Next job: our crews pack loose tobacco leaf in growers' warehouses, and they still tread it into cartons by hand. I want our own twin-station pressing and packing line with a conveyor, so one carton fills from a shared sorting table while the other is pressed and strapped by hand. We'd build 12 a year and look after them ourselves, so crews must be able to service them with hand tools and trade parts.

The carton is 1,100 x 640 x 720 mm with four top flaps, and a full pack weighs up to 200 kg. Each station presses with 80 kN, even with the heap 50 mm off centre. It takes the leaf down to 470 mm or less, and goes down and up within a minute. Changing the feed between stations may take 10 s. Leaf goes on at no more than 350 mm above the floor and gets sorted standing, at 750 to 1,000 mm. Packs leave at 245 mm, the height of our dollies, with room for three waiting per station. The operator needs a way at least 800 mm wide between the outfeeds, good for 1 kN anywhere. Each station keeps a strap coil, 380 across, 150 wide, on a 200 core.

It must fit in 12.5 x 4.4 m under a 4 m ceiling, and no single lift may exceed 1.5 t. Supply is 400 V three-phase, 11 kW. Sites are indoors and full of leaf dust. Nobody may reach a moving press (ISO 13855), but the crew must see into it. We have a general fabrication and machine shop, plus the usual outside suppliers for castings, forgings, mouldings, rubber, sheet work, plating, hydraulics and controls.

---

**1. What 80 kN does to a carton of leaf**
- The platen is 1,060 x 590 mm, so 80 kN makes 128 kPa. I assume that 0.3 of this acts sideways: 38 kPa.
- On a pack 423 mm high, that puts 17.2 kN on the front and on the back. On an end wall over the full 720 mm it gives about 18 kN, and I size for 30 kN.
- Cardboard can't hold this, so the press must back all four walls and still let the pack out.

**2. One feed for two presses**
- Two fixed inclines would need a second 3.1 m conveyor (about 345 kg, estimated) and a diverter that leaf can clog. One incline that slews does both jobs.
- Its pivot is 2,850 mm behind the rams, which stand 880 mm to either side. It swings 17° each way; 34° at 6°/s takes about 6 s.
- With parallel presses, the 748 mm spout would lie 219 mm askew across a carton 640 mm deep (748 × sin 17°). Turning each press outward by 11.5° leaves 72 mm. The price is a short curve of five fanned rollers in each lane.
- A worm slewing drive carries the tail and two castors carry the head, about 2,010 mm from the pivot. Rolling takes at most 3 kN × 0.03 × 2 m = 180 N·m and starting about 150 more, against 600 available.

**3. Leaf from floor to carton**
- One belt climbs a 25° ramp, passes a knee drum and runs level for sorting, so no gap at the knee catches leaf. It starts 279 mm above the floor and runs level at 873 mm.
- A 40° chute feeds the incline. Its 22.5° belt has a rough top and ends in a spout that reaches over the carton's back edge.
- With 100 kg of leaf the incline needs about 0.75 kN; its drive gives 145 N·m ÷ 81 mm = 1.8 kN.
- Long belts are centred by crowned rubber lagging. The short floor belts reverse, so they have a moulded guide under each edge.

**4. A portal, because leaf enters from behind**
- A C-frame's column would stand where the spout comes in, and would bend under some 80 kN × 0.35 m = 28 kN·m. A portal's posts mainly pull, at 40 kN each.
- Two crown beams, 100 x 150 x 8, see about 105 MPa over 1,440 mm (80 × 1.44 ÷ 4 = 28.8 kN·m). Two bed beams, 100 x 80 x 8, see about 165 MPa, as the carton spreads the load along them. Both are S355.

**5. Ram and platen guidance**
- A screw would need its own overload device and lie open to dust. A cylinder takes its force limit from a relief valve.
- A 70 mm bore at 215 bar gives 82.7 kN. The counterbalance valve's 15 bar takes 3.4 and the platen's weight returns 1.3, which leaves 80.6 before friction; 210 bar would leave 78.7. A pump giving 8.3 l/min makes 36 mm/s down and 61 up: 33 + 20 = 53 s for 1,200 mm.
- The 45 mm rod buckles at about 207 kN at full reach.
- Its spherical eye passes only thrust. Two carriages take the tilt on acetal shoes 330 mm apart: 80 kN × 50 ÷ 330 = 12 kN on a shoe, or 8 MPa.
- A counterbalance valve on the cylinder holds the platen if a hose fails.

**6. Walls that open**
- Two doors back the front. Each takes 8.6 kN and drops a 64 x 15 mm bolt into a threshold: 7.2 kN × 54 mm ÷ 2,400 mm³ = 162 MPa in S355. The bolt's crank stands past dead centre, so it can't creep open.
- Hinged side guides of 8 mm plate back the ends. Their ribs bear on stops on the posts, so the thrust presses them home and they need no lock. They fold only to let a door leave or reach its parking place.
- Two 50 x 50 x 4 rails back the rear. The lower one takes 15.7 kN, about 1.9 kN·m with partly fixed ends: some 195 MPa at mid-span and about 220 at the nearer reel hole. That is too close to S235's 235, so both are S355, and neither has spare reel holes near mid-span.

**7. Keeping hands out and the view open**
- Light curtains span front and back; clear polycarbonate closes the ends in front of the posts and the window between the upper leaves.
- Below the upper back rail a hand could reach the platen whenever no carton stands there, so 2 mm sheets close the back from 5 mm above the floor belt up to that rail. The reel takes its coil from inside the press, through a 428 mm window that its own 420 mm front disc fills.
- Sheets on the sills close the gaps under the corner sheets and lower panes, through which an arm could get up to the platen's carriages.
- ISO 13855 asks 2,000 mm/s × 0.051 s = 102 mm at the back, where there are 112. The front needs the 100 mm minimum and has 105.
- A stroke also needs both door bolts down, both side guides home, the incline at the other press and both hands on the station.

**8. Outfeed**
- Rollers at 140 mm pitch put at least four under a 640 mm pack. Each lane is 3.1 m long. The opening doors sweep its first 0.53 m, and three packs fit in the rest.
- The walkway is 5 mm plate, 960 mm wide, stiffened by 40 mm tubes: 1 kN at mid-span gives 49 MPa in a tube.
- The apron's tongue between the presses would, as bare plate, spring some 10 mm under 1 kN at its tip, enough to stumble on. Two lines of the same tube run lengthwise under it, through the front bearer to the rear one. The tip is 295 mm ahead of the front bearer and 590 ahead of the rear one, so 1 kN there loads the front one with 2 kN: under 80 MPa, and some 3 mm at the tip.

**9. Processes for 12 lines a year**
- No piece earns a mould or die. Frames are sawn hollow section, channel and laser-cut plate, welded, then painted with seats masked. Sheet parts are folded with plain bends.
- Drum stubs, pins and the reels' axles are turned from bar. A core tube runs through each drum and holds both stubs in line.
- Shoes are milled acetal. Rollers are sawn tube with pressed-in bearings.

**10. Bought parts**
- Cylinder, gear pump, 4 kW motor, valves and filter.
- Size 63 worm gearmotors, which hold the belts without brakes, and UCFL206 bearings.
- Slewing drive, castors, belts, light curtains, switches and rail-mounted controls.

**11. Cables and hoses**
- Power and signal cables run inside the posts, through ducts behind the crowns and along the floor. The incline's supply rises through the slewing drive's 60 mm bore, so it only twists.
- Each safety input has its own cable or its own cores in a curtain trunk.
- All pump oil passes through the tank's lid, so no tank wall has a joint under pressure.

**Order of assembly**
1. Weld each portal; fit the guard leaves.
2. Lower the cylinder onto the crown, thread the platen's shoes onto the guide bars from below and pin it.
3. Fit floor drums and belt, then the power unit, built on its lid.
4. Fit reel, panes, doors, side guides, sensors, curtains and, on one press, the control cabinet.
5. On site, set the presses, turntable base, incline, rear conveyor, lanes and walkway.
6. Lay cables and hoses, fill, bleed and prove every interlock.

**Service**
- Belts open at their lacing; tail bearings move on screws.
- The filter element comes out from above, and pump and motor lift out with the lid.
- Rollers lift out of their notches.
- Put the reel's front disc back after each new coil, before the doors are shut, as it closes the back.
- Wipe the rear curtain's lower segment each shift, as leaf on it stops the platen.

**Check against the brief**
- Five changes asked for below, at the relief valve, at the inner doors' opening, beside the doors' hinges, along the doors' edges and at the cabinet, are still missing from the model that follows, and all must be made before its release.
- 80 kN: missed once friction counts. The sum above gives 80.6 kN without it, but a heap 50 mm off centre presses the shoes with 12 kN above and 12 below. At a friction of 0.2 they take 4.8, which leaves 75.8 before the seals' share. The relief valve must be set to 235 bar: 90.4 - 3.4 + 1.3 - 4.8 = 83.5 kN, with 3.5 to spare for the seals. The hydraulic parts are rated for 250 bar, and the pump then takes 3.9 of its motor's 4 kW. A centred heap would get up to 88 kN, a tenth more on the frame.
- Weak spot at 80 kN: the lower back rail, with about 220 MPa at a reel hole, in S355; at 88 kN about 240.
- Heap 50 mm off centre: missed in force, as above; the guides bear it, with 8 MPa at the shoes and about 173 in the S355 carriage tubes (12 kN × 0.36 m ÷ 25 cm³).
- Pack height: to be tested. The platen reaches down to 423 mm, but whether 80 kN brings the leaf to 470 depends on the leaf.
- Stroke in a minute: met, 53 s at rated flow.
- Feed change: met, about 6 s.
- 200 kg pack: to be tested. Rolling out needs about 0.6 kN for the belt's friction and 1.0 for wall drag, and the floor drive is rated at 1.65.
- Loading and sorting heights: met, 279 and 873 mm.
- Outfeed at 245 mm: met; the floor belt lies 3 mm lower, a small step up.
- Three packs waiting: met, 1.92 m of packs in 2.59 m clear of the doors.
- Walkway: missed while an inner door stands fully open. The way is 960 mm wide and 854 at its narrow end by the presses, where the foot switch stands, but such a door reaches with its bolt guides to 74 mm from its middle and leaves under 540. The inner doors must be stopped or folded so that 800 stay free; how has to be worked out, as packs must still pass them. The apron's tongue carries 1 kN at its tip with under 80 MPa.
- Strap coil: met, on a 197 mm core.
- Space: met, 11.05 x 3.91 x 3.52 m, mains plug included, and 4.15 m wide with the doors open.
- Lifts under 1.5 t: to be weighed; a press is estimated at 1.06 t.
- 11 kW: to be measured. Motor ratings add up to 10.2 kW at the shafts, which at some 80% efficiency would draw 12.8; but only one platen can press at a time, and without the other's pump it is 7.8.
- ISO 13855: missed beside the doors' hinges and along the doors' edges. Between a shut door and its hinge post a slot 53 mm wide stays open, and the platen's carriages run some 340 mm behind it, where ISO 13857 asks 850. It must be covered from the sill to the door's top. The cover's shape has to be worked out, as it must leave the door its swing and its parking place, and the floor belt's front bearings their way out. With no carton behind them, the shut doors also leave a slot 30 mm high above the floor belt, some 390 mm from the platen at its lowest, where 850 are asked, and one 20 mm wide between them, 85 mm from the platen, where 120 are. A 10 mm bar under each door, notched over the side guides' lower stops, and a 5 mm bar along its tip must narrow them to 20 and 10 mm, for which 120 and 80 are enough. Elsewhere to be tested, as the valve's 25 ms is assumed.
- Carton: met, the chamber is 1,120 x 657 mm, and the lowered carriages clear the rim by 33. The rear flap stands behind fingers; the other three fold down outside.
- View into the press: met, over the doors and through the clear panes.
- Leaf dust: missed at the cabinet, elsewhere to be tested. Bearings are sealed, but the cabinet is cooled through a filter fan, and dust that gets past the filter can catch fire on live parts. The cabinet must be sealed and cooled through its walls or an air-to-air heat exchanger; its heat has to be worked out first.
- Hand-tool service and trade parts: met, with bolted units and catalogue drives.
- 12 a year: met, without special tooling.

design.py (build123d, millimetres) builds the pieces and their assembly, and ends with product, the parts list, where each made piece names the folder of its shop programs. Its other words: bodies: what moves as one, the first standing still; joins: how the copies of a body hold; joints: a tree, each at 0 in the pose drawn; stops: copies that meet at the end of a range; loops: pins that close a linkage; couples: gears, screws, belts and cables; cables: drawn only; order: each copy with the way it comes from, and how far; show: about six seconds of the product at work; stands: false if it is held, hung or bolted down; mounted: what a wall, door or bench holds; carries: the load of its use; yearly: how many are made in a year; spec: the ratings, loads, sizes and flows of such a product; drives: what moves each axis; tools: tool points with their payload. Part 1 of 6:

FILE: design.py
"""Twin-station tobacco pressing and packing line: a rear conveyor, a slewing incline, two presses and two roller lanes."""

from collections import defaultdict
from math import acos, cos, degrees, hypot, radians, sin, tan

from build123d import *


# ---------------------------------------------------------------- sizes
# Hollow sections: width, height, wall
LIGHT_TUBE = (40, 40, 3)
SILL_TUBE = (140, 140, 8)
BED_TUBE = (100, 80, 8)
CROWN_TUBE = (100, 150, 8)
FRAME_TUBE = (50, 50, 4)
UPRIGHT_TUBE = (50, 40, 4)
BASE_TUBE = (80, 80, 4)
ARM_TUBE = (40, 80, 3)
RAIL_TUBE = (40, 120, 3)
CARRIAGE_TUBE = (50, 80, 6)
THRESHOLD_CHANNEL = (60, 50, 6)
LIGHT = LIGHT_TUBE[0]
CLEAR = {5: 5.5, 6: 6.6, 8: 9, 10: 11, 12: 13.5, 14: 15.5, 20: 22}  # clearance holes
ACCESS = {5: 10, 6: 12, 8: 15, 10: 18}  # a socket head passes the near wall of a hollow section and bears on the far one
G_HALF, G_HALF_PITCH = 20.96, 1.814  # ISO 228 G1/2
G_QUARTER, G_QUARTER_PITCH = 13.16, 1.337  # ISO 228 G1/4
EDGE = 1  # chamfer on turned ends
SLIP, GRIP = 0.02, 0.05  # off a shaft that slides into a bearing; on a bush that is pressed in
RIVET_NUT_D, RIVET_NUT_L = 9, 14  # M6, small head

# Press, about its ram: u toward the lane, v across
STATION_Y, SPLAY = 880, 11.5
POST_W, POST_D, POST_T, POST_V = 300, 100, 12, 720
POST_OUT = POST_V + POST_D
FOOT_PLATE, FOOT_T, ANCHOR_HOLE, ANCHOR_EDGE = (100, 220), 8, 18, 30  # for M16 anchors, outside the sills
SILL_BACK, SILL_FRONT, CAP_T = -370, 466, 4
SILL_V = POST_V - SILL_TUBE[0] / 2
SILL_TOP = FOOT_T + SILL_TUBE[1]
BEAM_U = 100  # bed and crown beams, either side of the ram
BED_TOP = SILL_TOP + BED_TUBE[1]
BED_BACK, BED_FRONT, BED_T = -380, 285, 10
CROWN_TOP = 2165
CROWN_LOW = CROWN_TOP - CROWN_TUBE[1]
GUSSET, GUSSET_T = 120, 10
PAD_W, PAD_T, PAD_BORE = 230, 25, 132
CHEEK_BACK, CHEEK_FRONT, CHEEK_LOW, CHEEK_TOP, CHEEK_T, CHEEK_LIP = -120, 470, 2090, 2280, 4, 40
GUIDE_T, GUIDE_D, GUIDE_LOW, GUIDE_TOP = 20, 25, 660, 2280
SENSOR_D, SENSOR_PITCH = 18, 1
SENSORS = ((60, 1010), (60, 1900), (-60, 600))  # the heap over the carton's rim, platen up, side guide home
SAFETY_SENSOR_L = 75
LEVER_Z, BUTTONS_Z, SWITCH_PITCH, SWITCH_V, LEAD_HOLE = 1550, 1810, 50, 775, 14
JOG_REACH = 190  # the lever points forward, outside the end pane
STATION_Z, STATION_BOX, STATION_PITCH = 1330, (80, 400, 60), 300  # two-hand control with its emergency stop
HUB_AT_Z, SAFETY_HUB_Z, SENSOR_HUB = 1290, 1120, (50, 140, 28)
DUCT_L, DUCT_W, DUCT_H, DUCT_T, DUCT_Z = 1300, 100, 55, 2, 2105
TROUGH_V, TROUGH_L = 730, 260

# Back frame and strap reel
BACK_U, BACK_RAILS, BACK_TOP = -345, (410, 905), 930
UPRIGHT_V = POST_V - UPRIGHT_TUBE[1] / 2
BACK_HALF = POST_V - UPRIGHT_TUBE[1]
FLAP_V, FLAP_TOP, FLAP_BAR, FLAP_FINGER, FLAP_ANGLE = 460, 1374, (180, 40, 6), (170, 25, 8), 28
REEL_V, REEL_Z, REEL_D, REEL_T, REEL_W = 270, 660, 420, 3, 153
REEL_BOLT_V, REEL_HOLES, REEL_PLATE = 55, 2, (170, 560, 8)
SPACER_D, SPACER_L = 25, 173
HUB_D, HUB_BORE, HUB_L, HUB_NOSE = 36, 22, 183, 7
COIL, CORE_D, CORE_WALL = (380, 200, 150), 197, 2  # strap coil: outside, core, width; the tube that it slips onto
PIN_D, PIN_PLAY = 20, 0.1
BUSH_D, BUSH_L, BUSH_FLANGE, BUSH_LIP = 24, 14, 28, 2
WAVE_GAP = 1.5  # the wave spring's fitted height, 3 when free: 40 N, or 1 N of drag on the strap
REEL_AXLE = ((PIN_D, REEL_PLATE[2]), (32, 10), (PIN_D - PIN_PLAY, HUB_L + 2 * BUSH_LIP + WAVE_GAP))
END_WASHER_D, END_WASHER_T, END_SCREW, END_THREAD, LOCK_T = 36, 4, 10, 25, 2

# The carton, 1100 x 640 x 720, runs in between the side guides and up to the back rails. Its rear flap stands behind the
# fingers; the other three are folded down outside, so that the platen's carriages and the heap's sensors pass over its rim.
# The side guides back the carton's end walls up to the rim; their ribs bear on stops on the posts. They hang on hinges on the
# back rails, and fold against these only to let a door leave its parking place or return to it.
SIDE_GUIDE_V, SIDE_GUIDE_LOW, SIDE_GUIDE_TOP, SIDE_GUIDE_T, SIDE_GUIDE_FRONT = 560, 248, 960, 8, 255
FLARE_L, FLARE_ANGLE, FLARE_R, NEST_PLAY = 45, 30, 12, 4
GUIDE_RIB_U, GUIDE_RIB_D, GUIDE_RIB_T = 135, 60, 12
GUIDE_STOP_W, GUIDE_STOP_T, GUIDE_STOPS_Z = 25, 12, (258, 951)  # under and over the door's swing
GUIDE_STOP_V = SIDE_GUIDE_V + SIDE_GUIDE_T + GUIDE_RIB_D
FOLD_OFF, FOLD_SWING, FOLD_LUG_ROOT = 35, 90, (8, 48)  # from the hinge to the guide's face and to the rails'
FOLD_U, FOLD_V = BACK_U + FRAME_TUBE[0] / 2 + FOLD_OFF, SIDE_GUIDE_V + FOLD_OFF

# Chamber doors and upper guard. At 0 the doors are parked against the guide bars; at DOOR_SHUT they back the carton's front,
# 657 from the back rails, and from there they open outward by DOOR_OPENS, until the sheet meets the corner of the hinge post.
DOOR_LOW, DOOR_TOP, DOOR_T, DOOR_RIB, SHORT_LOW, SHEET_TONGUE = 272, 940, 3, 520, 360, 110
DOOR_V = POST_V - GUIDE_D - LIGHT / 2
HINGE_U, HINGE_V, HINGE_Z, DOOR_SHUT, DOOR_OPENS, DOOR_GAP = 380, DOOR_V - LIGHT / 2 - DOOR_T, (450, 800), 90, 120, 20
DOOR_SWING = DOOR_SHUT + DOOR_OPENS
DOOR_BACK, DOOR_FRONT = HINGE_U - HINGE_V + DOOR_GAP / 2, HINGE_U - 25
LINING_T, LINING_SUNK, PLUG_HOLE, PLUG_HOLES, PLUG_PITCH = 4, 6, 12, 11, 58
PLUG_ROW = [(DOOR_BACK + LIGHT / 2, DOOR_LOW + LIGHT / 2 + k * PLUG_PITCH, PLUG_HOLE) for k in range(PLUG_HOLES)]
DOOR_RAILS_Z = (DOOR_LOW + LIGHT / 2, DOOR_RIB)
POST_CORNER, POST_OFF, PAST = 2 * UPRIGHT_TUBE[2], POST_V - UPRIGHT_TUBE[1] - HINGE_V, radians(DOOR_SWING - 180)
HINGE_POST_U = HINGE_U + ((POST_OFF + POST_CORNER) * cos(PAST) - POST_CORNER) / sin(PAST) + POST_CORNER - UPRIGHT_TUBE[0] / 2
LUG_R, LUG_T = 20, 15
HINGE_STACK = 2 * LUG_T + BUSH_LIP + 0.5
HINGE_PIN = ((28, 4), (PIN_D - PIN_PLAY, HINGE_STACK), (16, 6))
CIRCLIP_GROOVE = (12, HINGE_PIN[0][1] + HINGE_STACK, 1.35)  # DIN 6799, 12: diameter, start, width
# A spring plunger rides on a quadrant on each door: it snaps into a hole when the door is parked, and the quadrant's end is the shut stop.
LATCH_R, LATCH_ANGLE, LATCH_PIN, LATCH_LIFT, LATCH_THREAD, LATCH_PITCH, LATCH_W, LATCH_T = 55, 165, 10, 9, 20, 1.5, 44, 10
QUADRANT_R, QUADRANT_T, STAY_TOP = 66, 8, 952
LATCH_AT = (LATCH_R * cos(radians(LATCH_ANGLE)), LATCH_R * sin(radians(LATCH_ANGLE)))
BOLT_V, BOLT_W, BOLT_T, BOLT_OUT, BOLT_PLAY, BOLT_LEAD = 200, 64, 15, 68.5, 1, (10, 5)
BOLT_U = HINGE_U - HINGE_V + BOLT_V
BOLT_GUIDE, BOLT_GUIDE_T = (56, 50, 14), 12  # neck's width and length, wall round the window
CRANK_R, CRANK_PAST, CRANK_PIN, CRANK_HEAD, CRANK_SCREW, CRANK_SLOT = 27, 5, (16, 30), 24, 12, 16.6  # ISO 7379
BOLT_LEVER, BOLT_LEVER_Z, BOLT_LEVER_REST, BOLT_LEVER_OUT, BOLT_NECK = (320, 30, 10), 700, 155, 37, 10  # length, width, thickness; degrees from upright
CRANK_AT = (CRANK_R * sin(radians(CRANK_PAST)), CRANK_R * cos(radians(CRANK_PAST)))
BOLT_THROW, CRANK_SWING, CRANK_SLOT_L = 2 * CRANK_AT[1], 180 + 2 * CRANK_PAST, CRANK_R + CRANK_AT[0] + CRANK_PIN[0] + 1
BOLT_LEVER_U = BOLT_U + CRANK_SLOT_L / 2 - CRANK_PIN[0] / 2 - CRANK_AT[0]
LEVER_EYE = 16
LEVER_STUD = ((25, DOOR_T + LIGHT - LINING_SUNK + BOLT_LEVER_OUT), (LEVER_EYE - 2 * PIN_PLAY, BOLT_LEVER[2] + 6))
STUD_GROOVE = (CIRCLIP_GROOVE[0], LEVER_STUD[0][1] + BOLT_LEVER[2] + 0.5, CIRCLIP_GROOVE[2])
THRESHOLD_U, THRESHOLD_TOP, THRESHOLD_T, THRESHOLD_BARE, SENSOR_GAP = HINGE_U + BOLT_OUT, BED_TOP + BED_T, 12, 75, 5
THRESHOLD_LOW = THRESHOLD_TOP - THRESHOLD_T - THRESHOLD_CHANNEL[1]
GUARD_U, GUARD_HALF, GUARD_LOW, GUARD_TOP = 380, 800, 1675, 2080
GUARD_V = GUARD_HALF - LIGHT / 2
GUARD_GAP = GUARD_TOP - GUARD_LOW - 2 * LIGHT
LEAF_AXIS_V, LEAF_OUT, LEAF_IN, LEAF_T, LEAF_H, LEAF_HINGES, LEAF_TAB = 775, 705, 385, 6, 318, (-85, 125), 40
KNUCKLE_R, KNUCKLE_L, LEAF_SWING = 12, 40, 90
HANDLE_D, HANDLE_H, HANDLE_OUT, HANDLE_R = 12, 205, 105, 25
DISPLAY_V, JUNCTION_V = 410, -700
CATCH_V, CATCH_W, CATCH_H, CATCH_REACH = 500, 40, 18, LIGHT / 2 + KNUCKLE_R - LEAF_T / 2
LEAF_U, LEAF_Z = GUARD_U + LIGHT / 2 + KNUCKLE_R, (GUARD_TOP + GUARD_LOW) / 2

# Guarding: light curtains where the carton and the feed pass, clear panes and corner sheets elsewhere, and a coded switch on each leaf
CURTAIN_W, FRONT_CURTAIN_U, FRONT_CURTAIN_H, FRONT_CURTAIN_PITCH, CURTAIN_TAB = 35, 400, 720, 680, (56, 40, 6)
FRONT_CURTAIN_V, FRONT_CURTAIN_Z = POST_V + POST_CORNER, (STAY_TOP + GUARD_LOW) / 2
CORNER_T, CORNER_TOP = 2, 920
BACK_SHEET_U, BACK_SHEET_LOW, REEL_WINDOW = BACK_U - FRAME_TUBE[0] / 2 + 2 * FRAME_TUBE[2] + CORNER_T / 2, 247, REEL_D + 8  # on the flats of rails and uprights
SILL_SHEETS_U, SILL_SHEETS_Z = ((-326, -POST_W / 2), (POST_W / 2, 396)), (112, 270)
REAR_CURTAIN_U, REAR_CURTAIN_V, REAR_CURTAIN_Z = -425, POST_V + CORNER_T + LIGHT / 2, (BACK_TOP, 2060)
CURTAIN_ARM_L, CURTAIN_SCREWS_U = 250, (-275, -375)
PANE_T, PANE_R, PANE_HOLE, PANE_GAP = 8, 4, 8, 4  # the holes leave room to grow with heat
PANE_SCREW_L, PANE_WASHER_D, PANE_WASHER_T = 16, 18, 1.6  # ISO 10673, large series
PANE_U, PANE_SCREW_U, PANES_Z, PANE_SCREW_IN = (112, HINGE_U), 128, ((DOOR_LOW, 898), (966, 2010)), 40
PANE_SCREWS_Z = [(low + PANE_SCREW_IN, (low + top) / 2, top - PANE_SCREW_IN) for low, top in PANES_Z]
WINDOW_W, WINDOW_T, WINDOW_SCREWS = 810, 5, (680, GUARD_GAP + LIGHT)
LEAF_SWITCH_V, LEAF_SWITCH, LEAF_TAG, LEAF_TAG_Z = 620, (38, 72, CATCH_H), (18, 72, 5), 2026

# Platen and cylinder
PLATEN_U, PLATEN_V, PLATEN_H, PLATEN_T, PLATEN_R, PLATEN_Z, STROKE = 590, 1060, 75, 10, 15, 1865, 1200
PLATEN_FLOOR = PLATEN_Z + PLATEN_T
RIB_L, RIB_T, RIB_H, RIB_HAUNCH, EYE_W, EYE_Z, EYE_HOLE, EYE_BOSS, EYE_NECK = 850, 15, 64, 220, 36, 1950, 30, 40, 55
CROSS_RIBS, CROSS_RIB_H, CROSS_RIB_T = (-420, -140, 140, 420), 60, 10
CROSS_RIB_L = PLATEN_U / 2 - PLATEN_T - PLATEN_R - EYE_W / 2 - RIB_T
PLATEN_PIN = ((40, 6), (EYE_HOLE - PIN_PLAY, EYE_W + 2 * RIB_T + 2))
# Two carriages, each with two shoes 330 apart, take the platen's tilt both ways; the rod's spherical eye passes only thrust.
CARRIAGE_TOP, CARRIAGE_LEG_V = 2275, 676
SHOE_H, SHOE_D, SHOE_SIDE_PLAY, SHOE_END_PLAY, SHOE_SCREW_IN, SHOE_PLATE_L, SHOE_PLATE_T = 80, 39, 0.5, 1, 9, 105, 10
SHOE_W, SHOE_FLOOR = CARRIAGE_TUBE[0] - 0.2, POST_V - GUIDE_D - SHOE_END_PLAY - CARRIAGE_LEG_V
SHOES_Z = (PLATEN_Z + SHOE_H / 2, CARRIAGE_TOP - SHOE_H / 2)
BARREL_D, BORE_D, ROD_D = 80, 70, 45
# The pump gives 8.3 litres a minute: 36 mm/s down, 61 up, and 3.6 kW at full pressure.
OIL_BAR, PRESS_FORCE, PRESS_SPEED = 215, 80000, 36  # bar, N, mm/s
END_THRUST = 30000  # N, of the pack on each side guide
FLANGE_W, FLANGE_T, FLANGE_BOLTS, FLANGE_SCREW = 180, 25, 136, 20
FLANGE_Z = CROWN_TOP + PAD_T
GLAND_D, GLAND_OUT, GLAND_IN, PISTON_COLLAR, PISTON_L, CAP_L = 128, 22, 30, (58, 25), 65, 35
PISTON_Z = FLANGE_Z + GLAND_IN + STROKE
BORE_TOP = PISTON_Z + PISTON_L - FLANGE_Z
ROD_L = PISTON_Z - EYE_Z - EYE_NECK
EYE_THREAD, EYE_PITCH, ROD_THREAD_L = 24, 2, 36
OILWAY, PORT_THREAD_L, CAP_PORT_Z, CAP_PORT_ANGLE = 10, 14, 19, 135
CAP_FLAT, CAP_SPOT = 37, 36
PORT_Z, PORT_W, PORT_H, PORT_FACE = 48, 40, 32, 68
PIPE_D, PIPE_WALL, PIPE_L, PIPE_R = 12, 1.5, 780, 64

# Power unit
TANK_U, TANK_V, TANK_D, TANK_W, TANK_H, TANK_T = -290, -60, 360, 500, 340, 3
TANK_ARMS, TANK_BOLT_OFFSET = (-280, 160), 25
TANK_ARM_BOLTS = (TANK_BOLT_OFFSET - BEAM_U, TANK_BOLT_OFFSET + BEAM_U)
TANK_Z = CROWN_TOP + LIGHT
RIM_W, RIM_T, GASKET_T, GASKET_GAP, LID_T, LID_SCREW = 28, 10, 2.5, 2, 12, 8
LID_SCREWS = [(a * (TANK_D - RIM_W) / 2, b * (TANK_W - RIM_W) / 2) for a in (-1, 0, 1) for b in (-1, 0, 1) if a or b]
MOTOR_V, MOTOR_PCD, BELL_HOLE, BELL_FLANGE, BELL_L = -60, 215, 186, 14, 135  # IEC 112 B5
PUMP_BOLTS = (71.5, 96)  # group 2 gear pump
BAFFLE_V, BAFFLE_H, BREATHER_AT, SIGHT_AT, SIGHT_D = 110, 120, (-120, 175), (150, 260), 26
GLASS_BOSS, DRAIN_AT = (50, 12), (-200, 32)
FILTER_AT, FILTER_BOWL, FILTER_BOLTS, FILTER_FLANGE, FILTER_PORT, BULKHEAD_AT, LID_PORT_Z = (50, 165), (66, 150), 96, 6, 45, (-50, 170), 26
MANIFOLD_Z, MANIFOLD_PAD, MANIFOLD_BOLTS, MANIFOLD_PORTS, MANIFOLD_D, PAD_THREAD_L = 215, (150, 130, 25), (100, 90), 48, 60, 12
VALVE_BOLTS = (40.5, 31.75)  # ISO 4401 size 03

# Belt conveyors, each about its head drum: x toward the head, y across
DRUM_D, FLOOR_DRUM_D, DRUM_WALL, DRUM_INSET, DISC_T, DISC_SUNK, BELT_T = 159, 100, 5, 25, 15, 5, 3
DRUM_TUBE_D, DRUM_CROWN, CORE_TUBE, CORE_PROUD = 152, 1.6, (45, 4.9), 4  # DRUM_D is over the lagging, whose outer quarters fall by DRUM_CROWN
SHAFT_D, STUB_D, SEAT_D, STUB_START = 30, 35, 25, 125
IDLER_STUB = ((STUB_D, STUB_START - 12), (SHAFT_D - SLIP, 62))
DRIVE_STUB = (*IDLER_STUB, (SEAT_D - SLIP, 110))
KEY_W, KEY_H, KEY_L, KEY_DEPTH, KEY_Z = 8, 7, 70, 4, STUB_START + 105  # DIN 6885 A
BEARING_PITCH, BEARING_EAR, BEARING_L, BEARING_SCREW = 117, 13, 148, 14  # UCFL206
CHEEK_NOSE, CHEEK_TAIL, CHEEK_UP, CHEEK_DOWN, PLATE_T, SHAFT_GAP, TAKE_UP = 90, 200, 50, 90, 6, 56, 10
LONG_TAKE_UP, TAIL_NOSE, TAIL_UP, BEARING_BELLY = 45, 165, 85, 40  # the long belts: 1.5% of the incline's centres, 1.2% of the rear conveyor's
TAKE_UP_LUG, TAKE_UP_X, TAKE_UP_Y, TAKE_UP_SCREW, TAKE_UP_L, SPANNER_WINDOW = (36, 30, 12), 110, 11, 12, 70, (50, 56)
TAIL_LUG_H, LONG_TAKE_UP_X, LONG_TAKE_UP_Y, LONG_TAKE_UP_L = 38, 77, 22, 100
TORQUE_X, TORQUE_T, TORQUE_HUB, TORQUE_END, TORQUE_BORE, TORQUE_PCD, TORQUE_HOLE = 105, 6, 62, 18, 60, 95, 16.5
TORQUE_PIN, SHORT_TORQUE_PIN = ((25, 47), (16, 11)), ((25, 17), (16, 14))
GEAR_W, GEAR_SLEEVE, WORM_OFFSET = 104, 112, 63
SIDE_H, SIDE_LIP, SIDE_T, SIDE_GAP = 180, 40, 5, 110
SLIDER_T, SLIDER_TOP = 3, 79
SKIRT_T, SKIRT_LOW, SKIRT_TAB, SKIRT_ROW, SKIRT_SCREW = 3, 55, 60, 72, 5
SPILL_W, SPILL_LOW, SPILL_HIGH = 69, 85, 135  # strips that shed the leaf from the boards onto the belt, 20 inside its edge
NIP_GUARD = (-20 - LONG_TAKE_UP, 105)  # under each tail drum
FLOOR_HEAD_U, FLOOR_L, FLOOR_Z, FLOOR_BELT = -450, 800, 189, 1100
V_GUIDE, FLOOR_FACE, FLOOR_NOSE, FLOOR_TAIL = (10, 6, 6), 1076, 130, 190  # K10 guides under the belt's edges run beside drums and bed
FLOOR_HALF = POST_V - SILL_TUBE[0]

# Incline, about its pivot
PIVOT_X, SLEW, INCLINE_SLOPE, INCLINE_Z = -2850, 17, 22.5, 440
INCLINE_HEAD, INCLINE_L, INCLINE_HALF, INCLINE_BELT = 2715, 3100, 380, 650
INCLINE_WEB = INCLINE_HALF - PLATE_T
SKIRT_H, SKIRT_FROM, SKIRT_TABS = 510, -2460, (-2250, -1630, -1010, -390)
TAIL_SKIRT_H, TAIL_SKIRT_FROM, TAIL_SKIRT_TABS = 245, -3240, (-2820, -2540)
TAIL_WALL_X, TAIL_WALL_H = -3090, 190  # on the belt's flat run
SPOUT_GAP, SPOUT_START, SPOUT_SLOPE, SPOUT_L, SPOUT_WALL = 6, 30, 42, 190, 70
BASE_Y, BASE_Z, BASE_BACK, BASE_CROSS, TRESTLE_X, TRESTLE_L, TRESTLE_TOP = 400, 100, -3000, 110, -960, 1700, 905
BASE_FEET = (-2890, TRESTLE_X)
TRACK_T, TRACK_R, TRACK_BACK, TRACK_HALF = 10, 2070, 1690, 980
SLEW_PLATE_T, SLEW_PLATE_L, SLEW_H, SLEW_PCD, SLEW_BOLTS, SLEW_BORE = 10, 300, 82, 130, 6, 60
SLEW_Z = BASE_Z + BASE_TUBE[1] / 2 + SLEW_PLATE_T
TURNTABLE_TOP = SLEW_Z + SLEW_H + SLEW_PLATE_T
SLEW_ARM_FROM, SLEW_ARM_L, STRUT_R = -40, 940, 860
CASTOR_R, CASTOR_V, CASTOR_H, CASTOR_WHEEL, CASTOR_PLATE, CASTOR_BOLTS = 1990, 290, 155, 125, (110, 140, 8), (80, 105)
WHEEL_BEAM_Z = TRESTLE_TOP + TRACK_T + CASTOR_H + CASTOR_PLATE[2] + LIGHT / 2
OVERRUN, SLEW_STOP, SLEW_TAB, SLEW_SENSOR_Z, FORK_HALF = 1, (50, 90, 15), (40, 110), 88, 26  # degrees from a station to its stop
TRESTLE_STOP_Z = 720

# Rear conveyor
TABLE_X, TABLE_Z, TABLE_L, REAR_HALF, REAR_BELT = -3550, 790, 2440, 480, 850
REAR_WEB = REAR_HALF - PLATE_T
RAMP_L, RAMP_SLOPE = 1405, 25
RETURN_DROP, RETURN_L = 135, 890  # the roller that lifts the belt's return run under the knee
BOARD_H, BOARD_SEAM, TABLE_TABS, HOPPER_TABS, RAMP_TABS = 200, -380, (-2130, -1340, -550), (-280,), (-1130, -270)
HOPPER_END, HOPPER_FLARE, HOPPER_WING, HOPPER_T, HOPPER_R = 860, 20, 430, 4, 8
HOPPER_BOLTS, HOPPER_RAIL, STOP_X, RAMP_STOP_X = (-350, -135), (-375, 850), -900, -700
CHUTE_AT, CHUTE_SLOPE, CHUTE_L, CHUTE_WIDE, CHUTE_NARROW, CHUTE_LIP, CHUTE_TIE = (88, -15), 40, 420, 860, 400, 70, 70
LEGS_X, LEG_LOW, LEG_TIE_Z, LEG_PLATE_W, LEG_PLATE_T = (-5550, -4080), 70, 280, 60, 8
RAMP_FOOT_X, RAMP_FOOT_Z = -7385, 90
LEG_Y = REAR_WEB - FRAME_TUBE[0] / 2

# Lanes and walkway
LANE_U, CURVE_R, LANE_END, RAIL_Y, RAIL_TOP = 490, 3200, 3600, 575, 230
CURVE_END = (LANE_U * cos(radians(SPLAY)) + CURVE_R * sin(radians(SPLAY)), STATION_Y + LANE_U * sin(radians(SPLAY)) + CURVE_R * (1 - cos(radians(SPLAY))))
LANE_X, LANE_Y = (round(v) for v in CURVE_END)
LANE_L = LANE_END - LANE_X
RAIL_IN = RAIL_Y - RAIL_TUBE[0] / 2
ROLLER_D, ROLLER_WALL, ROLLER_L, ROLLER_Z, ROLLER_PITCH, ROLLERS, CURVE_ROLLERS, CURVE_SHORTER = 60, 2, 1062, 215, 140, 18, 5, 4
AXLE_D, AXLE_L, NOTCH_W, COMB_T, COMB_H = 15, 1105, 16.4, 15, 45
ROLLERS_X = [LANE_L - 60 - k * ROLLER_PITCH for k in range(ROLLERS)]
CURVE_ANGLES = [SPLAY * ((k + 0.5) / CURVE_ROLLERS - 0.5) for k in range(CURVE_ROLLERS)]
LANE_FEET, LANE_TIES, FOOT_SCREW = (70, 2070), (120, 1100, 2080), 20
WALK_HALF, WALK_END, WALK_T, WALK_SCREWS, WALK_BEARERS = 480, 3440, 5, (80, 1160, 2240), (150, 820, 1500, 2170)
WALK_Y = LANE_Y - RAIL_Y
APRON_X, APRON_TONGUE, APRON_SCREWS, APRON_BEARERS, APRON_BEARER_L = 590, (330, 200), (-190, 64, 190), (625, 920), 760
APRON_STRINGER_V, APRON_STRINGER_L = 130, APRON_BEARERS[1] - APRON_BEARERS[0] - LIGHT  # clear of the foot switch's bolts
PEDAL_AT, PEDAL_BOLTS = (690, -30), 260

# Cabinet, on the far press's outer post
CABINET = ((-150, 1320), (460, 1320), (610, 2010), (-150, 2010))
CABINET_D, CABINET_T, COVER_LIP, COVER_PLAY, COVER_RELIEF = 240, 2, 25, 0.3, 10
STRAPS_Z, STRAP, STRAP_BOLT_U = (1400, 1960), (POST_W, 50, 10), 100
CABINET_V = POST_OUT + STRAP[2]
DIN_Z, DIN_U, DIN_L, DIN_SCREWS = (1500, 1725, 1880), 180, 540, 480
ENTRY_AT, ENTRY, ENTRY_FRAME, ENTRY_SCREWS = (0, 1615), (230, 50), (270, 68, 17), 252
ENTRY_ROWS = (-12, 12)  # power and control below, the safety circuits above
ENTRY_CABLES = ({-100: 12, -82: 12, -64: 9, -48: 9, -30: 9, -12: 9, 24: 5, 58: 9, 74: 9, 90: 9, 106: 9}, {-90: 9, -72: 9, -56: 6, -40: 5, -20: 5, 6: 9, 34: 5, 46: 5, 66: 5, 84: 6})  # u: diameter
EARTH_L, EARTH_Z, EARTH_AT, COVER_EARTH_AT = 16, 300, (-60, 1360), (400, 1390)
COVER_SCREWS_U, MAIN_SWITCH_Z, MAIN_SWITCH = (-70, 380), 1430, (90, 130, 70)
SCREW_PAD = (40, 20, 5)
FAN_U, FAN_W, FAN_H, FAN_BOLTS = 200, 120, 38, 105
VENT_Z, VENT, VENT_PITCH, VENTS = 1820, (96, 8), 12, (8, 24)
PLUG_AT, PLUG_D = (-300, 1150), 78

X, Y, Z = Vector(1, 0, 0), Vector(0, 1, 0), Vector(0, 0, 1)
ON_FLOOR = (Align.CENTER, Align.CENTER, Align.MIN)
HANGING = (Align.CENTER, Align.CENTER, Align.MAX)


# ---------------------------------------------------------------- features that many pieces share
def rod(d, start, way, length, mode=Mode.ADD):
    """A round feature on the part in hand."""
    with Locations(Plane(start, z_dir=way)):
        Cylinder(d / 2, length, align=ON_FLOOR, mode=mode)


def drill(d, start, way, depth):
    rod(d, start, way, depth, Mode.SUBTRACT)


def block(xs, ys, zs, mode=Mode.ADD):
    with Locations((xs[0], ys[0], zs[0])):
        Box(xs[1] - xs[0], ys[1] - ys[0], zs[1] - zs[0], align=Align.MIN, mode=mode)


def tap_hole(d, start, way, depth, pitch):
    """A blind thread, with the tapping drill three pitches deeper."""
    drill(d, start, way, depth)
    drill(round(d - pitch, 1), start, way, depth + 3 * pitch)


def groove(d, start, width, out):
    """A turned groove from diameter d to diameter out."""
    extrude(Pos(0, 0, start) * annulus(max(d, out), min(d, out)), amount=width, mode=Mode.SUBTRACT)


def corners(w, h):
    return [(a * w / 2, b * h / 2) for a in (-1, 1) for b in (-1, 1)]


def ring_of(pcd, count, start=45):
    return [(pcd / 2 * cos(radians(start + k * 360 / count)), pcd / 2 * sin(radians(start + k * 360 / count))) for k in range(count)]


def shape(points, holes=()):
    """A sketch of straight sides, with holes (x, y, d)."""
    with BuildSketch() as sketch:
        with BuildLine():
            Polyline(*points, close=True)
        make_face()
        for x, y, d in holes:
            with Locations((x, y)):
                Circle(d / 2, mode=Mode.SUBTRACT)
    return sketch.sketch


def oblong(w, h, holes=(), r=2):
    with BuildSketch() as sketch:
        RectangleRounded(w, h, r)
        for x, y, d in holes:
            with Locations((x, y)):
                Circle(d / 2, mode=Mode.SUBTRACT)
    return sketch.sketch


def annulus(d, bore):
    with BuildSketch() as sketch:
        Circle(d / 2)
        if bore:
            Circle(bore / 2, mode=Mode.SUBTRACT)
    return sketch.sketch


def plate(sketch, t):
    """A flat piece about its middle plane, so that it serves left and right."""
    with BuildPart() as part:
        extrude(Pos(0, 0, -t / 2) * sketch, amount=t, dir=Z)
    return part.part


def tube(d, bore, length):
    with BuildPart() as part:
        extrude(annulus(d, bore), amount=length)
    return part.part


def box_bar(section, length, holes=(), mitre=0):
    """A hollow section along x from 0; holes are (d, start, way, depth); the far end may be mitred about z."""
    w, h, wall = section
    with BuildPart() as bar:
        with BuildSketch(Plane.YZ):
            RectangleRounded(w, h, 2 * wall)
            RectangleRounded(w - 2 * wall, h - 2 * wall, wall, mode=Mode.SUBTRACT)
        extrude(amount=length + (w if mitre else 0))
        if mitre:
            split(bisect_by=Plane((length, 0, 0), z_dir=(-1, tan(radians(mitre)), 0)))
        for hole in holes:
            drill(*hole)
    return bar.part


def sunk(d, start, way, section):
    """The holes for a screw that goes in at start and bears inside the far wall."""
    return [(CLEAR[d], start, way, section[0]), (ACCESS[d], start, way, section[2])]


def flange(a, b, t, r, leg, angle=90):
    """The section of a bend and its leg on the edge a to b of a sheet that lies on z = 0, with the sheet to the left of the edge."""
    along = (Vector(*b) - Vector(*a)).normalized()
    turn = radians(angle)
    arc = lambda radius, part: (radius * sin(turn * part), r + t - radius * cos(turn * part))
    tip = lambda radius: (arc(radius, 1)[0] + leg * cos(turn), arc(radius, 1)[1] + leg * sin(turn))
    with BuildSketch(Plane(a, x_dir=along.cross(Z), z_dir=-along)) as section:
        with BuildLine():
            ThreePointArc(arc(r + t, 0), arc(r + t, 0.5), arc(r + t, 1))
            Polyline(arc(r + t, 1), tip(r + t), tip(r), arc(r, 1))
            ThreePointArc(arc(r, 1), arc(r, 0.5), arc(r, 0))
            Line(arc(r, 0), arc(r + t, 0))
        make_face()
    return section.sketch


def pan(points, t, r, heights, holes=()):
    """A sheet on z = 0, anticlockwise through points, with square flanges: heights maps an edge's number to the outside height."""
    with BuildPart() as part:
        extrude(shape(points), amount=t, dir=Z)
        for k, height in heights.items():
            a, b = points[k], points[(k + 1) % len(points)]
            run = Vector(*b) - Vector(*a)
            extrude(flange(a, b, t, r, height - r - t), amount=run.length, dir=run.normalized())
        for hole in holes:
            drill(*hole)
    return part.part


def rectangle(w, h):
    return [(-w / 2, -h / 2), (w / 2, -h / 2), (w / 2, h / 2), (-w / 2, h / 2)]


def grown(points, by):
    """A convex outline, moved outward."""
    out = []
    for a, b, c in zip(points[-1:] + points[:-1], points, points[1:] + points[:1]):
        m, n = ((Vector(*q) - Vector(*p)).normalized().cross(Z) for p, q in ((a, b), (b, c)))
        corner = Vector(*b) + (m + n) * (by / (1 + m.dot(n)))
        out.append((corner.X, corner.Y))
    return out


def stepped(steps):
    """The outline (radius, z) of a turned piece from its (diameter, length) steps, with chamfered ends."""
    points, z = [], 0
    for d, length in steps:
        points += [(d / 2, z), (d / 2, z + length)]
        z += length
    (first, _), (last, _) = points[0], points[-1]
    return [(first - EDGE, 0), (first, EDGE), *points[1:-1], (last, z - EDGE), (last - EDGE, z)]


def half_section(points):
    return Plane.XZ * shape([(0, points[0][1]), *points, (0, points[-1][1])])


def length_of(steps):
    return sum(length for _, length in steps)


def turned(steps, thread=None):
    """A stepped pin along z; thread is (d, pitch, depth) in its far end."""
    with BuildPart() as part:
        revolve(half_section(stepped(steps)), Axis.Z)
        if thread:
            tap_hole(thread[0], (0, 0, length_of(steps)), -Z, thread[2], thread[1])
    return part.part


END_TAP = (END_SCREW, 1.5, END_THREAD)


# ---------------------------------------------------------------- press frame
def make_foot_plate():
    w, h = FOOT_PLATE
    return plate(oblong(w, h, [(0, h / 2 - ANCHOR_EDGE, ANCHOR_HOLE)], 10), FOOT_T)


def make_sill():
    return box_bar(SILL_TUBE, SILL_FRONT - SILL_BACK)


def end_cap(section):
    w, h, wall = section
    return plate(oblong(w - wall, h - wall, r=2 * wall), CAP_T)


def make_sill_cap():
    return end_cap(SILL_TUBE)


def make_tube_cap():
    return end_cap(LIGHT_TUBE)


def make_upright_cap():
    return end_cap(UPRIGHT_TUBE)


def make_rail_cap():
    return end_cap(RAIL_TUBE)


def make_bed_beam():
    return box_bar(BED_TUBE, 2 * POST_V)


def make_side_guide():
    """The left one: x is u, y the height above the floor. Its flare leads the carton in; the parked door's bolt guides, crank pin and handle nest in its openings."""
    low, top, front = SIDE_GUIDE_LOW, SIDE_GUIDE_TOP, SIDE_GUIDE_FRONT
    handle = Vector(BOLT_LEVER_U, BOLT_LEVER_Z) + Y.rotate(Axis.Z, -BOLT_LEVER_REST) * BOLT_LEVER[0]
    with BuildPart() as guide:
        with BuildSketch():
            add(panel((FOLD_U, front), (low, top), PLUG_ROW))
            with Locations(*[(BOLT_U, z) for z in DOOR_RAILS_Z]):
                RectangleRounded(BOLT_W + 2 * (BOLT_GUIDE[2] + NEST_PLAY), BOLT_GUIDE_T + 2 * NEST_PLAY, NEST_PLAY, mode=Mode.SUBTRACT)
            with Locations(handle, (BOLT_LEVER_U + CRANK_AT[0], BOLT_LEVER_Z + CRANK_AT[1])):
                Circle(CRANK_HEAD / 2 + NEST_PLAY, mode=Mode.SUBTRACT)
        extrude(amount=SIDE_GUIDE_T, dir=Z)
        extrude(flange((front, low), (front, top), SIDE_GUIDE_T, FLARE_R, FLARE_L, FLARE_ANGLE), amount=top - low, dir=Y)
    return guide.part


def make_right_side_guide():
    with BuildPart() as guide:
        add(make_side_guide())
        mirror(about=Plane.YZ, mode=Mode.REPLACE)
    return guide.part


def make_side_guide_rib():
    """Stands on edge on the guide's back, x = 0; its horn meets the magnetic catch."""
    horn = GUIDE_STOPS_Z[1] + GUIDE_STOP_T / 2 + CATCH_H
    return plate(shape([(0, SIDE_GUIDE_LOW), (GUIDE_RIB_D, SIDE_GUIDE_LOW), (GUIDE_RIB_D, horn), (0, SIDE_GUIDE_TOP)]), GUIDE_RIB_T)


def make_side_guide_stop():
    """Reaches from a rib, y = 0, to the post; each is tapped, so that any can carry the catch."""
    return plate(panel((-GUIDE_STOP_W / 2, GUIDE_STOP_W / 2), (0, POST_V - GUIDE_STOP_V), [(0, CATCH_REACH, 6)]), GUIDE_STOP_T)


def fold_lug(reach, bore):
    """About the side guide's hinge; its root lies on y = reach, to one side, so that the guide's edge passes."""
    near, far = FOLD_LUG_ROOT
    with BuildSketch() as lug:
        Circle(LUG_R)
        add(shape([(-LUG_R / 2, 0), (LUG_R / 2, -LUG_R / 2), (far, reach), (near, reach)]))
        Circle(bore / 2, mode=Mode.SUBTRACT)
    return plate(lug.sketch, LUG_T)


def make_side_guide_lug():
    return fold_lug(FOLD_OFF - SIDE_GUIDE_T, BUSH_D)


def make_rail_lug():
    return fold_lug(FOLD_OFF, PIN_D)


THRESHOLD_HALF, SOCKET_W = FLOOR_HALF - PLATE_T, BOLT_T + 2 * BOLT_PLAY
SOCKET_L, THRESHOLD_BEAM_L = BOLT_W + 2 * BOLT_PLAY + 10, 2 * (THRESHOLD_HALF - THRESHOLD_BARE)


def make_threshold():
    """Lies between the floor belt and the lane; the door bolts drop through its slots."""
    with BuildSketch() as strip:
        Rectangle(THRESHOLD_CHANNEL[0], 2 * THRESHOLD_HALF)
        with GridLocations(0, 2 * BOLT_V, 1, 2):
            RectangleRounded(SOCKET_W, SOCKET_L, 3, mode=Mode.SUBTRACT)
    return plate(strip.sketch, THRESHOLD_T)


def make_threshold_beam():
    """Closes the threshold to a box, and holds a safety switch under each bolt. It ends short of the bearings' bolts."""
    w, h, wall = THRESHOLD_CHANNEL
    with BuildPart() as beam:
        with BuildSketch():
            Rectangle(w, h, align=(Align.CENTER, Align.MIN))
            with Locations((0, wall)):
                Rectangle(w - 2 * wall, h, align=(Align.CENTER, Align.MIN), mode=Mode.SUBTRACT)
        extrude(amount=THRESHOLD_BEAM_L / 2, both=True)
        for k in (-1, 1):
            drill(SENSOR_D, (0, 0, k * BOLT_V), Y, wall)
    return beam.part


def make_bed_plate():
    return plate(oblong(BED_FRONT - BED_BACK, FLOOR_FACE, r=10), BED_T)


def make_post():
    """A channel that stands on z = 0 with its back on y = 0; the cables run inside it."""
    with BuildPart() as post:
        with BuildSketch():
            Rectangle(POST_W, POST_D, align=(Align.CENTER, Align.MIN))
            with Locations((0, POST_T)):
                Rectangle(POST_W - 2 * POST_T, POST_D, align=(Align.CENTER, Align.MIN), mode=Mode.SUBTRACT)
        extrude(amount=CROWN_TOP - SILL_TOP)
        for u, z in SENSORS:
            drill(SENSOR_D, (u, 0, z - SILL_TOP), Y, POST_T)
        for k in (-1, 1):
            for z in (HUB_AT_Z, SAFETY_HUB_Z):
                drill(5, (0, 0, z + k * (SENSOR_HUB[1] / 2 - 10) - SILL_TOP), Y, POST_T)
            for z in sum(PANE_SCREWS_Z, ()):
                drill(6, (k * PANE_SCREW_U, 0, z - SILL_TOP), Y, POST_T)
        for z, screw, pitch in ((LEVER_Z, 5, SWITCH_PITCH), (BUTTONS_Z, CLEAR[6], SWITCH_PITCH), (STATION_Z, CLEAR[6], STATION_PITCH)):
            for rise, d in ((-pitch / 2, screw), (0, LEAD_HOLE), (pitch / 2, screw)):
                drill(d, (-POST_W / 2, SWITCH_V - POST_V, z + rise - SILL_TOP), X, POST_W)
    return post.part


def make_crown_beam():
    _, h, wall = CROWN_TUBE
    return box_bar(CROWN_TUBE, 2 * POST_V, [(8, (POST_V + v, -TANK_BOLT_OFFSET, h / 2), -Z, wall) for v in TANK_ARMS])


def make_crown_gusset():
    return plate(shape([(12, 0), (GUSSET, 0), (GUSSET, 12), (12, GUSSET), (0, GUSSET), (0, 12)]), GUSSET_T)


def make_crown_pad():
    holes = [(0, 0, PAD_BORE), *((x, y, FLANGE_SCREW) for x, y in corners(FLANGE_BOLTS, FLANGE_BOLTS))]
    return plate(oblong(POST_W - 40, PAD_W, holes, 8), PAD_T)


def make_top_cheek():
    return pan(rectangle(CHEEK_FRONT - CHEEK_BACK, CHEEK_TOP - CHEEK_LOW - 2 * CHEEK_T), CHEEK_T, CHEEK_T, {2: CHEEK_LIP})


def make_guide_bar():
    with BuildPart() as bar:
        Box(GUIDE_T, GUIDE_D, GUIDE_TOP - GUIDE_LOW, align=ON_FLOOR)
    return bar.part


def make_cable_duct():
    return pan(rectangle(DUCT_L, DUCT_W - 4 * DUCT_T), DUCT_T, DUCT_T, {0: DUCT_H, 2: DUCT_H})


def make_cable_trough():
    """Bridges the gap between the presses; its tall side screens the cables from the front."""
    return pan(rectangle(TROUGH_L, DUCT_W - 4 * DUCT_T), DUCT_T, DUCT_T, {0: CHEEK_TOP - DUCT_Z, 2: DUCT_H})


def make_upright():
    return box_bar(UPRIGHT_TUBE, BACK_TOP - SILL_TOP)


def make_back_rail():
    """Two holes take the reel's spacers."""
    w, row = FRAME_TUBE[0], [REEL_V + (1 - 2 * k) * REEL_BOLT_V for k in range(REEL_HOLES)]
    return box_bar(FRAME_TUBE, 2 * BACK_HALF, [hole for v in row for hole in sunk(10, (BACK_HALF + v, -w / 2, 0), Y, FRAME_TUBE)])


STAY_L = round(HINGE_POST_U + UPRIGHT_TUBE[0] / 2 - POST_W / 2)


def make_stay():
    """Ties the top of a hinge post back to the portal."""
    return box_bar(UPRIGHT_TUBE, STAY_L)


def make_flap_post():
    return box_bar(LIGHT_TUBE, FLAP_TOP - BACK_RAILS[1] - FRAME_TUBE[1] / 2)


def make_flap_bar():
    return plate(oblong(*FLAP_BAR[:2], r=5), FLAP_BAR[2])


def make_flap_finger():
    """The carton's rear flap is tucked behind it while it fills."""
    return plate(oblong(*FLAP_FINGER[:2], r=8), FLAP_FINGER[2])


def make_guard_arm():
    return box_bar(LIGHT_TUBE, GUARD_U - LIGHT / 2 - POST_W / 2)


WINDOW_NUTS = [(RIVET_NUT_D, (GUARD_HALF + k * WINDOW_SCREWS[0] / 2, -LIGHT / 2, 0), Y, LIGHT_TUBE[2]) for k in (-1, 1)]
LEAF_SWITCH_SCREWS = [LEAF_SWITCH_V + k * SWITCH_PITCH / 2 for k in (-1, 1)]


def make_guard_rail():
    return box_bar(LIGHT_TUBE, 2 * GUARD_HALF, WINDOW_NUTS)


def make_guard_top_rail():
    spots = [GUARD_HALF + v + k * SWITCH_PITCH / 2 for v in (DISPLAY_V, JUNCTION_V) for k in (-1, 1)]
    under = [(RIVET_NUT_D, (GUARD_HALF + k * v, 0, -LIGHT / 2), Z, LIGHT_TUBE[2]) for v in (CATCH_V, *LEAF_SWITCH_SCREWS) for k in (-1, 1)]
    return box_bar(LIGHT_TUBE, 2 * GUARD_HALF, under + WINDOW_NUTS + [hole for x in spots for hole in sunk(6, (x, 0, -LIGHT / 2), Z, LIGHT_TUBE)])


def make_guard_stile():
    return box_bar(LIGHT_TUBE, GUARD_GAP)


def make_guard_leaf():
    """Hinge axis on x = 0; two tabs reach across to the hinges."""
    near, far = LEAF_AXIS_V - LEAF_OUT, LEAF_AXIS_V - LEAF_IN
    with BuildSketch() as leaf:
        with Locations(((near + far) / 2, 0)):
            RectangleRounded(far - near, LEAF_H, 5)
        with Locations(*[(KNUCKLE_R + 4, z) for z in LEAF_HINGES]):
            Rectangle(near, LEAF_TAB, align=(Align.MIN, Align.CENTER))
        with Locations(*[(LEAF_AXIS_V - v, LEAF_TAG_Z - LEAF_Z) for v in LEAF_SWITCH_SCREWS]):
            Circle(5 / 2, mode=Mode.SUBTRACT)
    return plate(leaf.sketch, LEAF_T)


def make_handle():
    with BuildPart() as handle:
        with BuildLine() as path:
            FilletPolyline((0, 0, 0), (HANDLE_OUT, 0, 0), (HANDLE_OUT, 0, HANDLE_H), (0, 0, HANDLE_H), radius=HANDLE_R)
        with BuildSketch(Plane.YZ):
            Circle(HANDLE_D / 2)
        sweep(path=path.line)
    return handle.part

# ---------------------------------------------------------------- guarding
def make_curtain_tab():
    """Stands on a stay or hangs under the guard rail, y = 0, and holds one end of a front curtain."""
    w, h, t = CURTAIN_TAB
    return plate(panel((-w / 2, w / 2), (0, h), [(0, FRONT_CURTAIN_Z - FRONT_CURTAIN_PITCH / 2 - STAY_TOP, CLEAR[6])]), t)


def make_curtain_arm():
    """Reaches back from a post and carries the rear curtain; the lower one also ties the back frame to the post, by the corner sheet."""
    return box_bar(LIGHT_TUBE, CURTAIN_ARM_L, [hole for u in CURTAIN_SCREWS_U for hole in sunk(6, (-u - POST_W / 2, 0, -LIGHT / 2), Z, LIGHT_TUBE)])


CORNER_L = FRAME_TUBE[0] / 2 - BACK_U - POST_W / 2 - CORNER_T


def make_corner_sheet():
    """Runs from the post round the back upright, and shuts the room behind the side guide."""
    return pan(rectangle(CORNER_L, CORNER_TOP - DOOR_LOW), CORNER_T, CORNER_T, {1: POST_V + CORNER_T - SIDE_GUIDE_V})


def make_low_back_sheet():
    """Shuts the back from the floor belt to the lower rail, and beside the belt down to the sills; x is v, y the height above the floor."""
    out, inner, low, top = BACK_HALF, FLOOR_HALF + 3, BACK_SHEET_LOW, BACK_RAILS[0] - FRAME_TUBE[1] / 2
    return plate(shape([(-out, SILL_TOP), (-inner, SILL_TOP), (-inner, low), (inner, low), (inner, SILL_TOP), (out, SILL_TOP), (out, top), (-out, top)]), CORNER_T)


def make_back_sheet():
    """Shuts the back between the rails; the reel's front disc fills its window."""
    low, top = BACK_RAILS[0] + FRAME_TUBE[1] / 2, BACK_RAILS[1] - FRAME_TUBE[1] / 2
    return plate(panel((-BACK_HALF, BACK_HALF), (low, top), [(REEL_V, REEL_Z, REEL_WINDOW)]), CORNER_T)


def make_rear_sill_sheet():
    """Shuts the gap between the sill and the corner sheet."""
    return plate(panel(SILL_SHEETS_U[0], SILL_SHEETS_Z), CORNER_T)


def make_front_sill_sheet():
    """Shuts the gap between the sill and the lower pane."""
    return plate(panel(SILL_SHEETS_U[1], SILL_SHEETS_Z), CORNER_T)


def end_pane(points, screws):
    """Lies on the post's inner face and fences the end in front of it; x is u, y the height above the floor."""
    with BuildSketch() as pane:
        add(shape(points))
        fillet(pane.vertices(), PANE_R)
        with Locations(*[(PANE_SCREW_U, z) for z in screws]):
            Circle(PANE_HOLE / 2, mode=Mode.SUBTRACT)
    return plate(pane.sketch, PANE_T)


def make_lower_pane():
    (back, front), (low, top) = PANE_U, PANES_Z[0]
    return end_pane([(back, low), (front, low), (front, top), (back, top)], PANE_SCREWS_Z[0])


def make_upper_pane():
    """Notched round the guard rail; above it, it reaches up to the leaf."""
    (back, front), (low, top) = PANE_U, PANES_Z[1]
    notch, under, over, tongue = GUARD_U - LIGHT / 2 - PANE_GAP, GUARD_LOW - PANE_GAP, GUARD_LOW + LIGHT + PANE_GAP, LEAF_U - LEAF_T / 2 - PANE_GAP
    return end_pane([(back, low), (front, low), (front, under), (notch, under), (notch, over), (tongue, over), (tongue, top), (back, top)], PANE_SCREWS_Z[1])


def make_window_pane():
    """Shuts the guard between its leaves, which lap over it."""
    return plate(oblong(WINDOW_W, GUARD_TOP - GUARD_LOW, [(x, y, PANE_HOLE) for x, y in corners(*WINDOW_SCREWS)], PANE_R), WINDOW_T)


# ---------------------------------------------------------------- doors
def make_door_stile():
    return box_bar(LIGHT_TUBE, DOOR_TOP - LIGHT - DOOR_LOW)


def make_door_rail():
    return box_bar(LIGHT_TUBE, DOOR_FRONT - DOOR_BACK - 2 * LIGHT)


def make_door_top_rail():
    return box_bar(LIGHT_TUBE, DOOR_FRONT - DOOR_BACK - CAP_T)


STUD_HOLE = (BOLT_LEVER_U, BOLT_LEVER_Z, LEVER_STUD[0][0] + 0.3)


def panel(us, zs, holes=()):
    """A sketch in the parked door's own u and z."""
    return shape([(us[0], zs[0]), (us[1], zs[0]), (us[1], zs[1]), (us[0], zs[1])], holes)


def make_door_sheet():
    """Plug welded to the stile at the door's tip."""
    return plate(panel((DOOR_BACK, DOOR_FRONT), (DOOR_LOW, DOOR_TOP), [STUD_HOLE, *PLUG_ROW]), DOOR_T)


def make_short_door_sheet():
    """Two tongues reach down to the bottom rail; the rear one carries the bolt's guide."""
    with BuildSketch() as sheet:
        add(panel((DOOR_BACK, DOOR_FRONT), (SHORT_LOW, DOOR_TOP), [STUD_HOLE]))
        with Locations((BOLT_U, DOOR_LOW), (DOOR_FRONT - SHEET_TONGUE / 2, DOOR_LOW)):
            Rectangle(SHEET_TONGUE, SHORT_LOW - DOOR_LOW, align=(Align.CENTER, Align.MIN))
    return plate(sheet.sketch, DOOR_T)


def make_upper_lining():
    """The linings fill the frame on the carton's side, and close the door to a box that doesn't twist."""
    return plate(panel((DOOR_BACK + LIGHT, DOOR_FRONT - LIGHT), (DOOR_RIB + LIGHT / 2, DOOR_TOP - LIGHT), [STUD_HOLE]), LINING_T)


def make_lower_lining():
    return plate(panel((DOOR_BACK + LIGHT, DOOR_FRONT - LIGHT), (DOOR_LOW + LIGHT, DOOR_RIB - LIGHT / 2)), LINING_T)


CRANK_X = BOLT_LEVER_Z + CRANK_AT[1] - DOOR_LOW


def bolt_outline():
    """The ends of the crank's swing both meet one end of the slot."""
    with BuildSketch() as outline:
        Rectangle(round(CRANK_X) + 30, BOLT_W, align=(Align.MIN, Align.CENTER))
        with Locations((CRANK_X, 0)):
            SlotOverall(CRANK_SLOT_L, CRANK_SLOT, rotation=90, mode=Mode.SUBTRACT)
    return outline.sketch


def make_door_bolt():
    """Its nose, x = 0, is tapered the way the door swings."""
    with BuildPart() as bolt:
        extrude(bolt_outline(), amount=BOLT_T / 2, both=True)
        lead, drop = BOLT_LEAD
        for k in (-1, 1):
            extrude(Plane.XZ * shape([(0, k * (BOLT_T / 2 - drop)), (lead, k * BOLT_T / 2), (0, k * BOLT_T / 2)]), amount=BOLT_W, both=True, mode=Mode.SUBTRACT)
    return bolt.part


def make_bolt_guide():
    """Stands on the door's sheet, y = 0; the lever passes beside its neck."""
    neck, rise, wall = BOLT_GUIDE
    with BuildSketch() as guide:
        Rectangle(neck, rise + wall, align=(Align.CENTER, Align.MIN))
        with Locations((0, rise)):
            RectangleRounded(BOLT_W + 2 * wall, BOLT_OUT + SOCKET_W / 2 + wall - rise, 6, align=(Align.CENTER, Align.MIN))
        with Locations((0, BOLT_OUT)):
            Rectangle(BOLT_W + 2 * BOLT_PLAY, SOCKET_W, mode=Mode.SUBTRACT)
    return plate(guide.sketch, BOLT_GUIDE_T)


def make_bolt_lever():
    """About its pivot, with the handle along x."""
    length, width, t = BOLT_LEVER
    crank = Vector(CRANK_R, 0).rotate(Axis.Z, BOLT_LEVER_REST - CRANK_PAST)
    with BuildSketch() as lever:
        SlotCenterPoint((length / 2, 0), (length, 0), width)
        SlotCenterPoint(crank / 2, crank, width)
        Circle(width / 2 + 5)
        for spot, d in (((0, 0), LEVER_EYE), (crank, CRANK_SCREW), ((length, 0), 6)):
            with Locations(spot):
                Circle(d / 2, mode=Mode.SUBTRACT)
    return plate(lever.sketch, t)


def make_lever_stud():
    """Welded through the door's lining and sheet."""
    with BuildPart() as stud:
        add(turned(LEVER_STUD))
        groove(*STUD_GROOVE, PIN_D)
    return stud.part


def make_door_lug():
    reach, low, high = DOOR_FRONT - HINGE_U, DOOR_V - HINGE_V - 15, DOOR_V - HINGE_V + 15
    with BuildSketch() as lug:
        Circle(LUG_R)
        add(shape([(0, 0), (0, low), (reach / 3, high), (reach, high), (reach, low), (reach / 2, 0)]))
        Circle(BUSH_D / 2, mode=Mode.SUBTRACT)
    return plate(lug.sketch, LUG_T)


def make_post_lug():
    """Welded on the hinge post's inner face."""
    flat_face = UPRIGHT_TUBE[0] / 2 - POST_CORNER
    near, far = HINGE_POST_U - HINGE_U - flat_face, HINGE_POST_U - HINGE_U + flat_face - 4
    with BuildSketch() as lug:
        Circle(LUG_R)
        add(shape([(0, 0), (far, POST_OFF), (near, POST_OFF), (-LUG_R / 2, LUG_R - 4)]))
        Circle(PIN_D / 2, mode=Mode.SUBTRACT)
    return plate(lug.sketch, LUG_T)


def make_hinge_pin():
    with BuildPart() as pin:
        add(turned(HINGE_PIN))
        groove(*CIRCLIP_GROOVE, PIN_D)
    return pin.part


def make_latch_plate():
    """Lies on the stay and holds the plunger, at the origin, over the door."""
    reach = POST_V + UPRIGHT_TUBE[1] - POST_CORNER - HINGE_V - LATCH_AT[1]
    with BuildSketch() as sketch:
        with Locations((0, -LATCH_W / 2)):
            RectangleRounded(LATCH_W, round(reach) + LATCH_W / 2, 6, align=(Align.CENTER, Align.MIN))
        Circle(LATCH_THREAD / 2, mode=Mode.SUBTRACT)
    return plate(sketch.sketch, LATCH_T)


def make_quadrant():
    """About the hinge; it is set with the door bolted, and then welded on."""
    side, edge = (Vector(1, 0).rotate(Axis.Z, LATCH_ANGLE - turn) for turn in (0, DOOR_SHUT))
    root = side * LATCH_PIN / 2
    tip = root + edge * 2 * QUADRANT_R
    with BuildSketch() as quadrant:
        Circle(QUADRANT_R)
        add(shape([(root.X, root.Y), (tip.X, tip.Y), (-tip.Y, tip.Y), (-tip.Y, root.Y)]), mode=Mode.INTERSECT)
        with Locations(LATCH_AT):
            Circle(LATCH_PIN / 2 + 0.25, mode=Mode.SUBTRACT)
    return plate(quadrant.sketch, QUADRANT_T)


# ---------------------------------------------------------------- strap reel
def make_reel_plate():
    return plate(oblong(*REEL_PLATE[:2], [(0, 0, PIN_D + 0.3)], 10), REEL_PLATE[2])


def make_reel_spacer():
    return turned(((SPACER_D, SPACER_L),), END_TAP)


def make_reel_axle():
    return turned(REEL_AXLE, END_TAP)
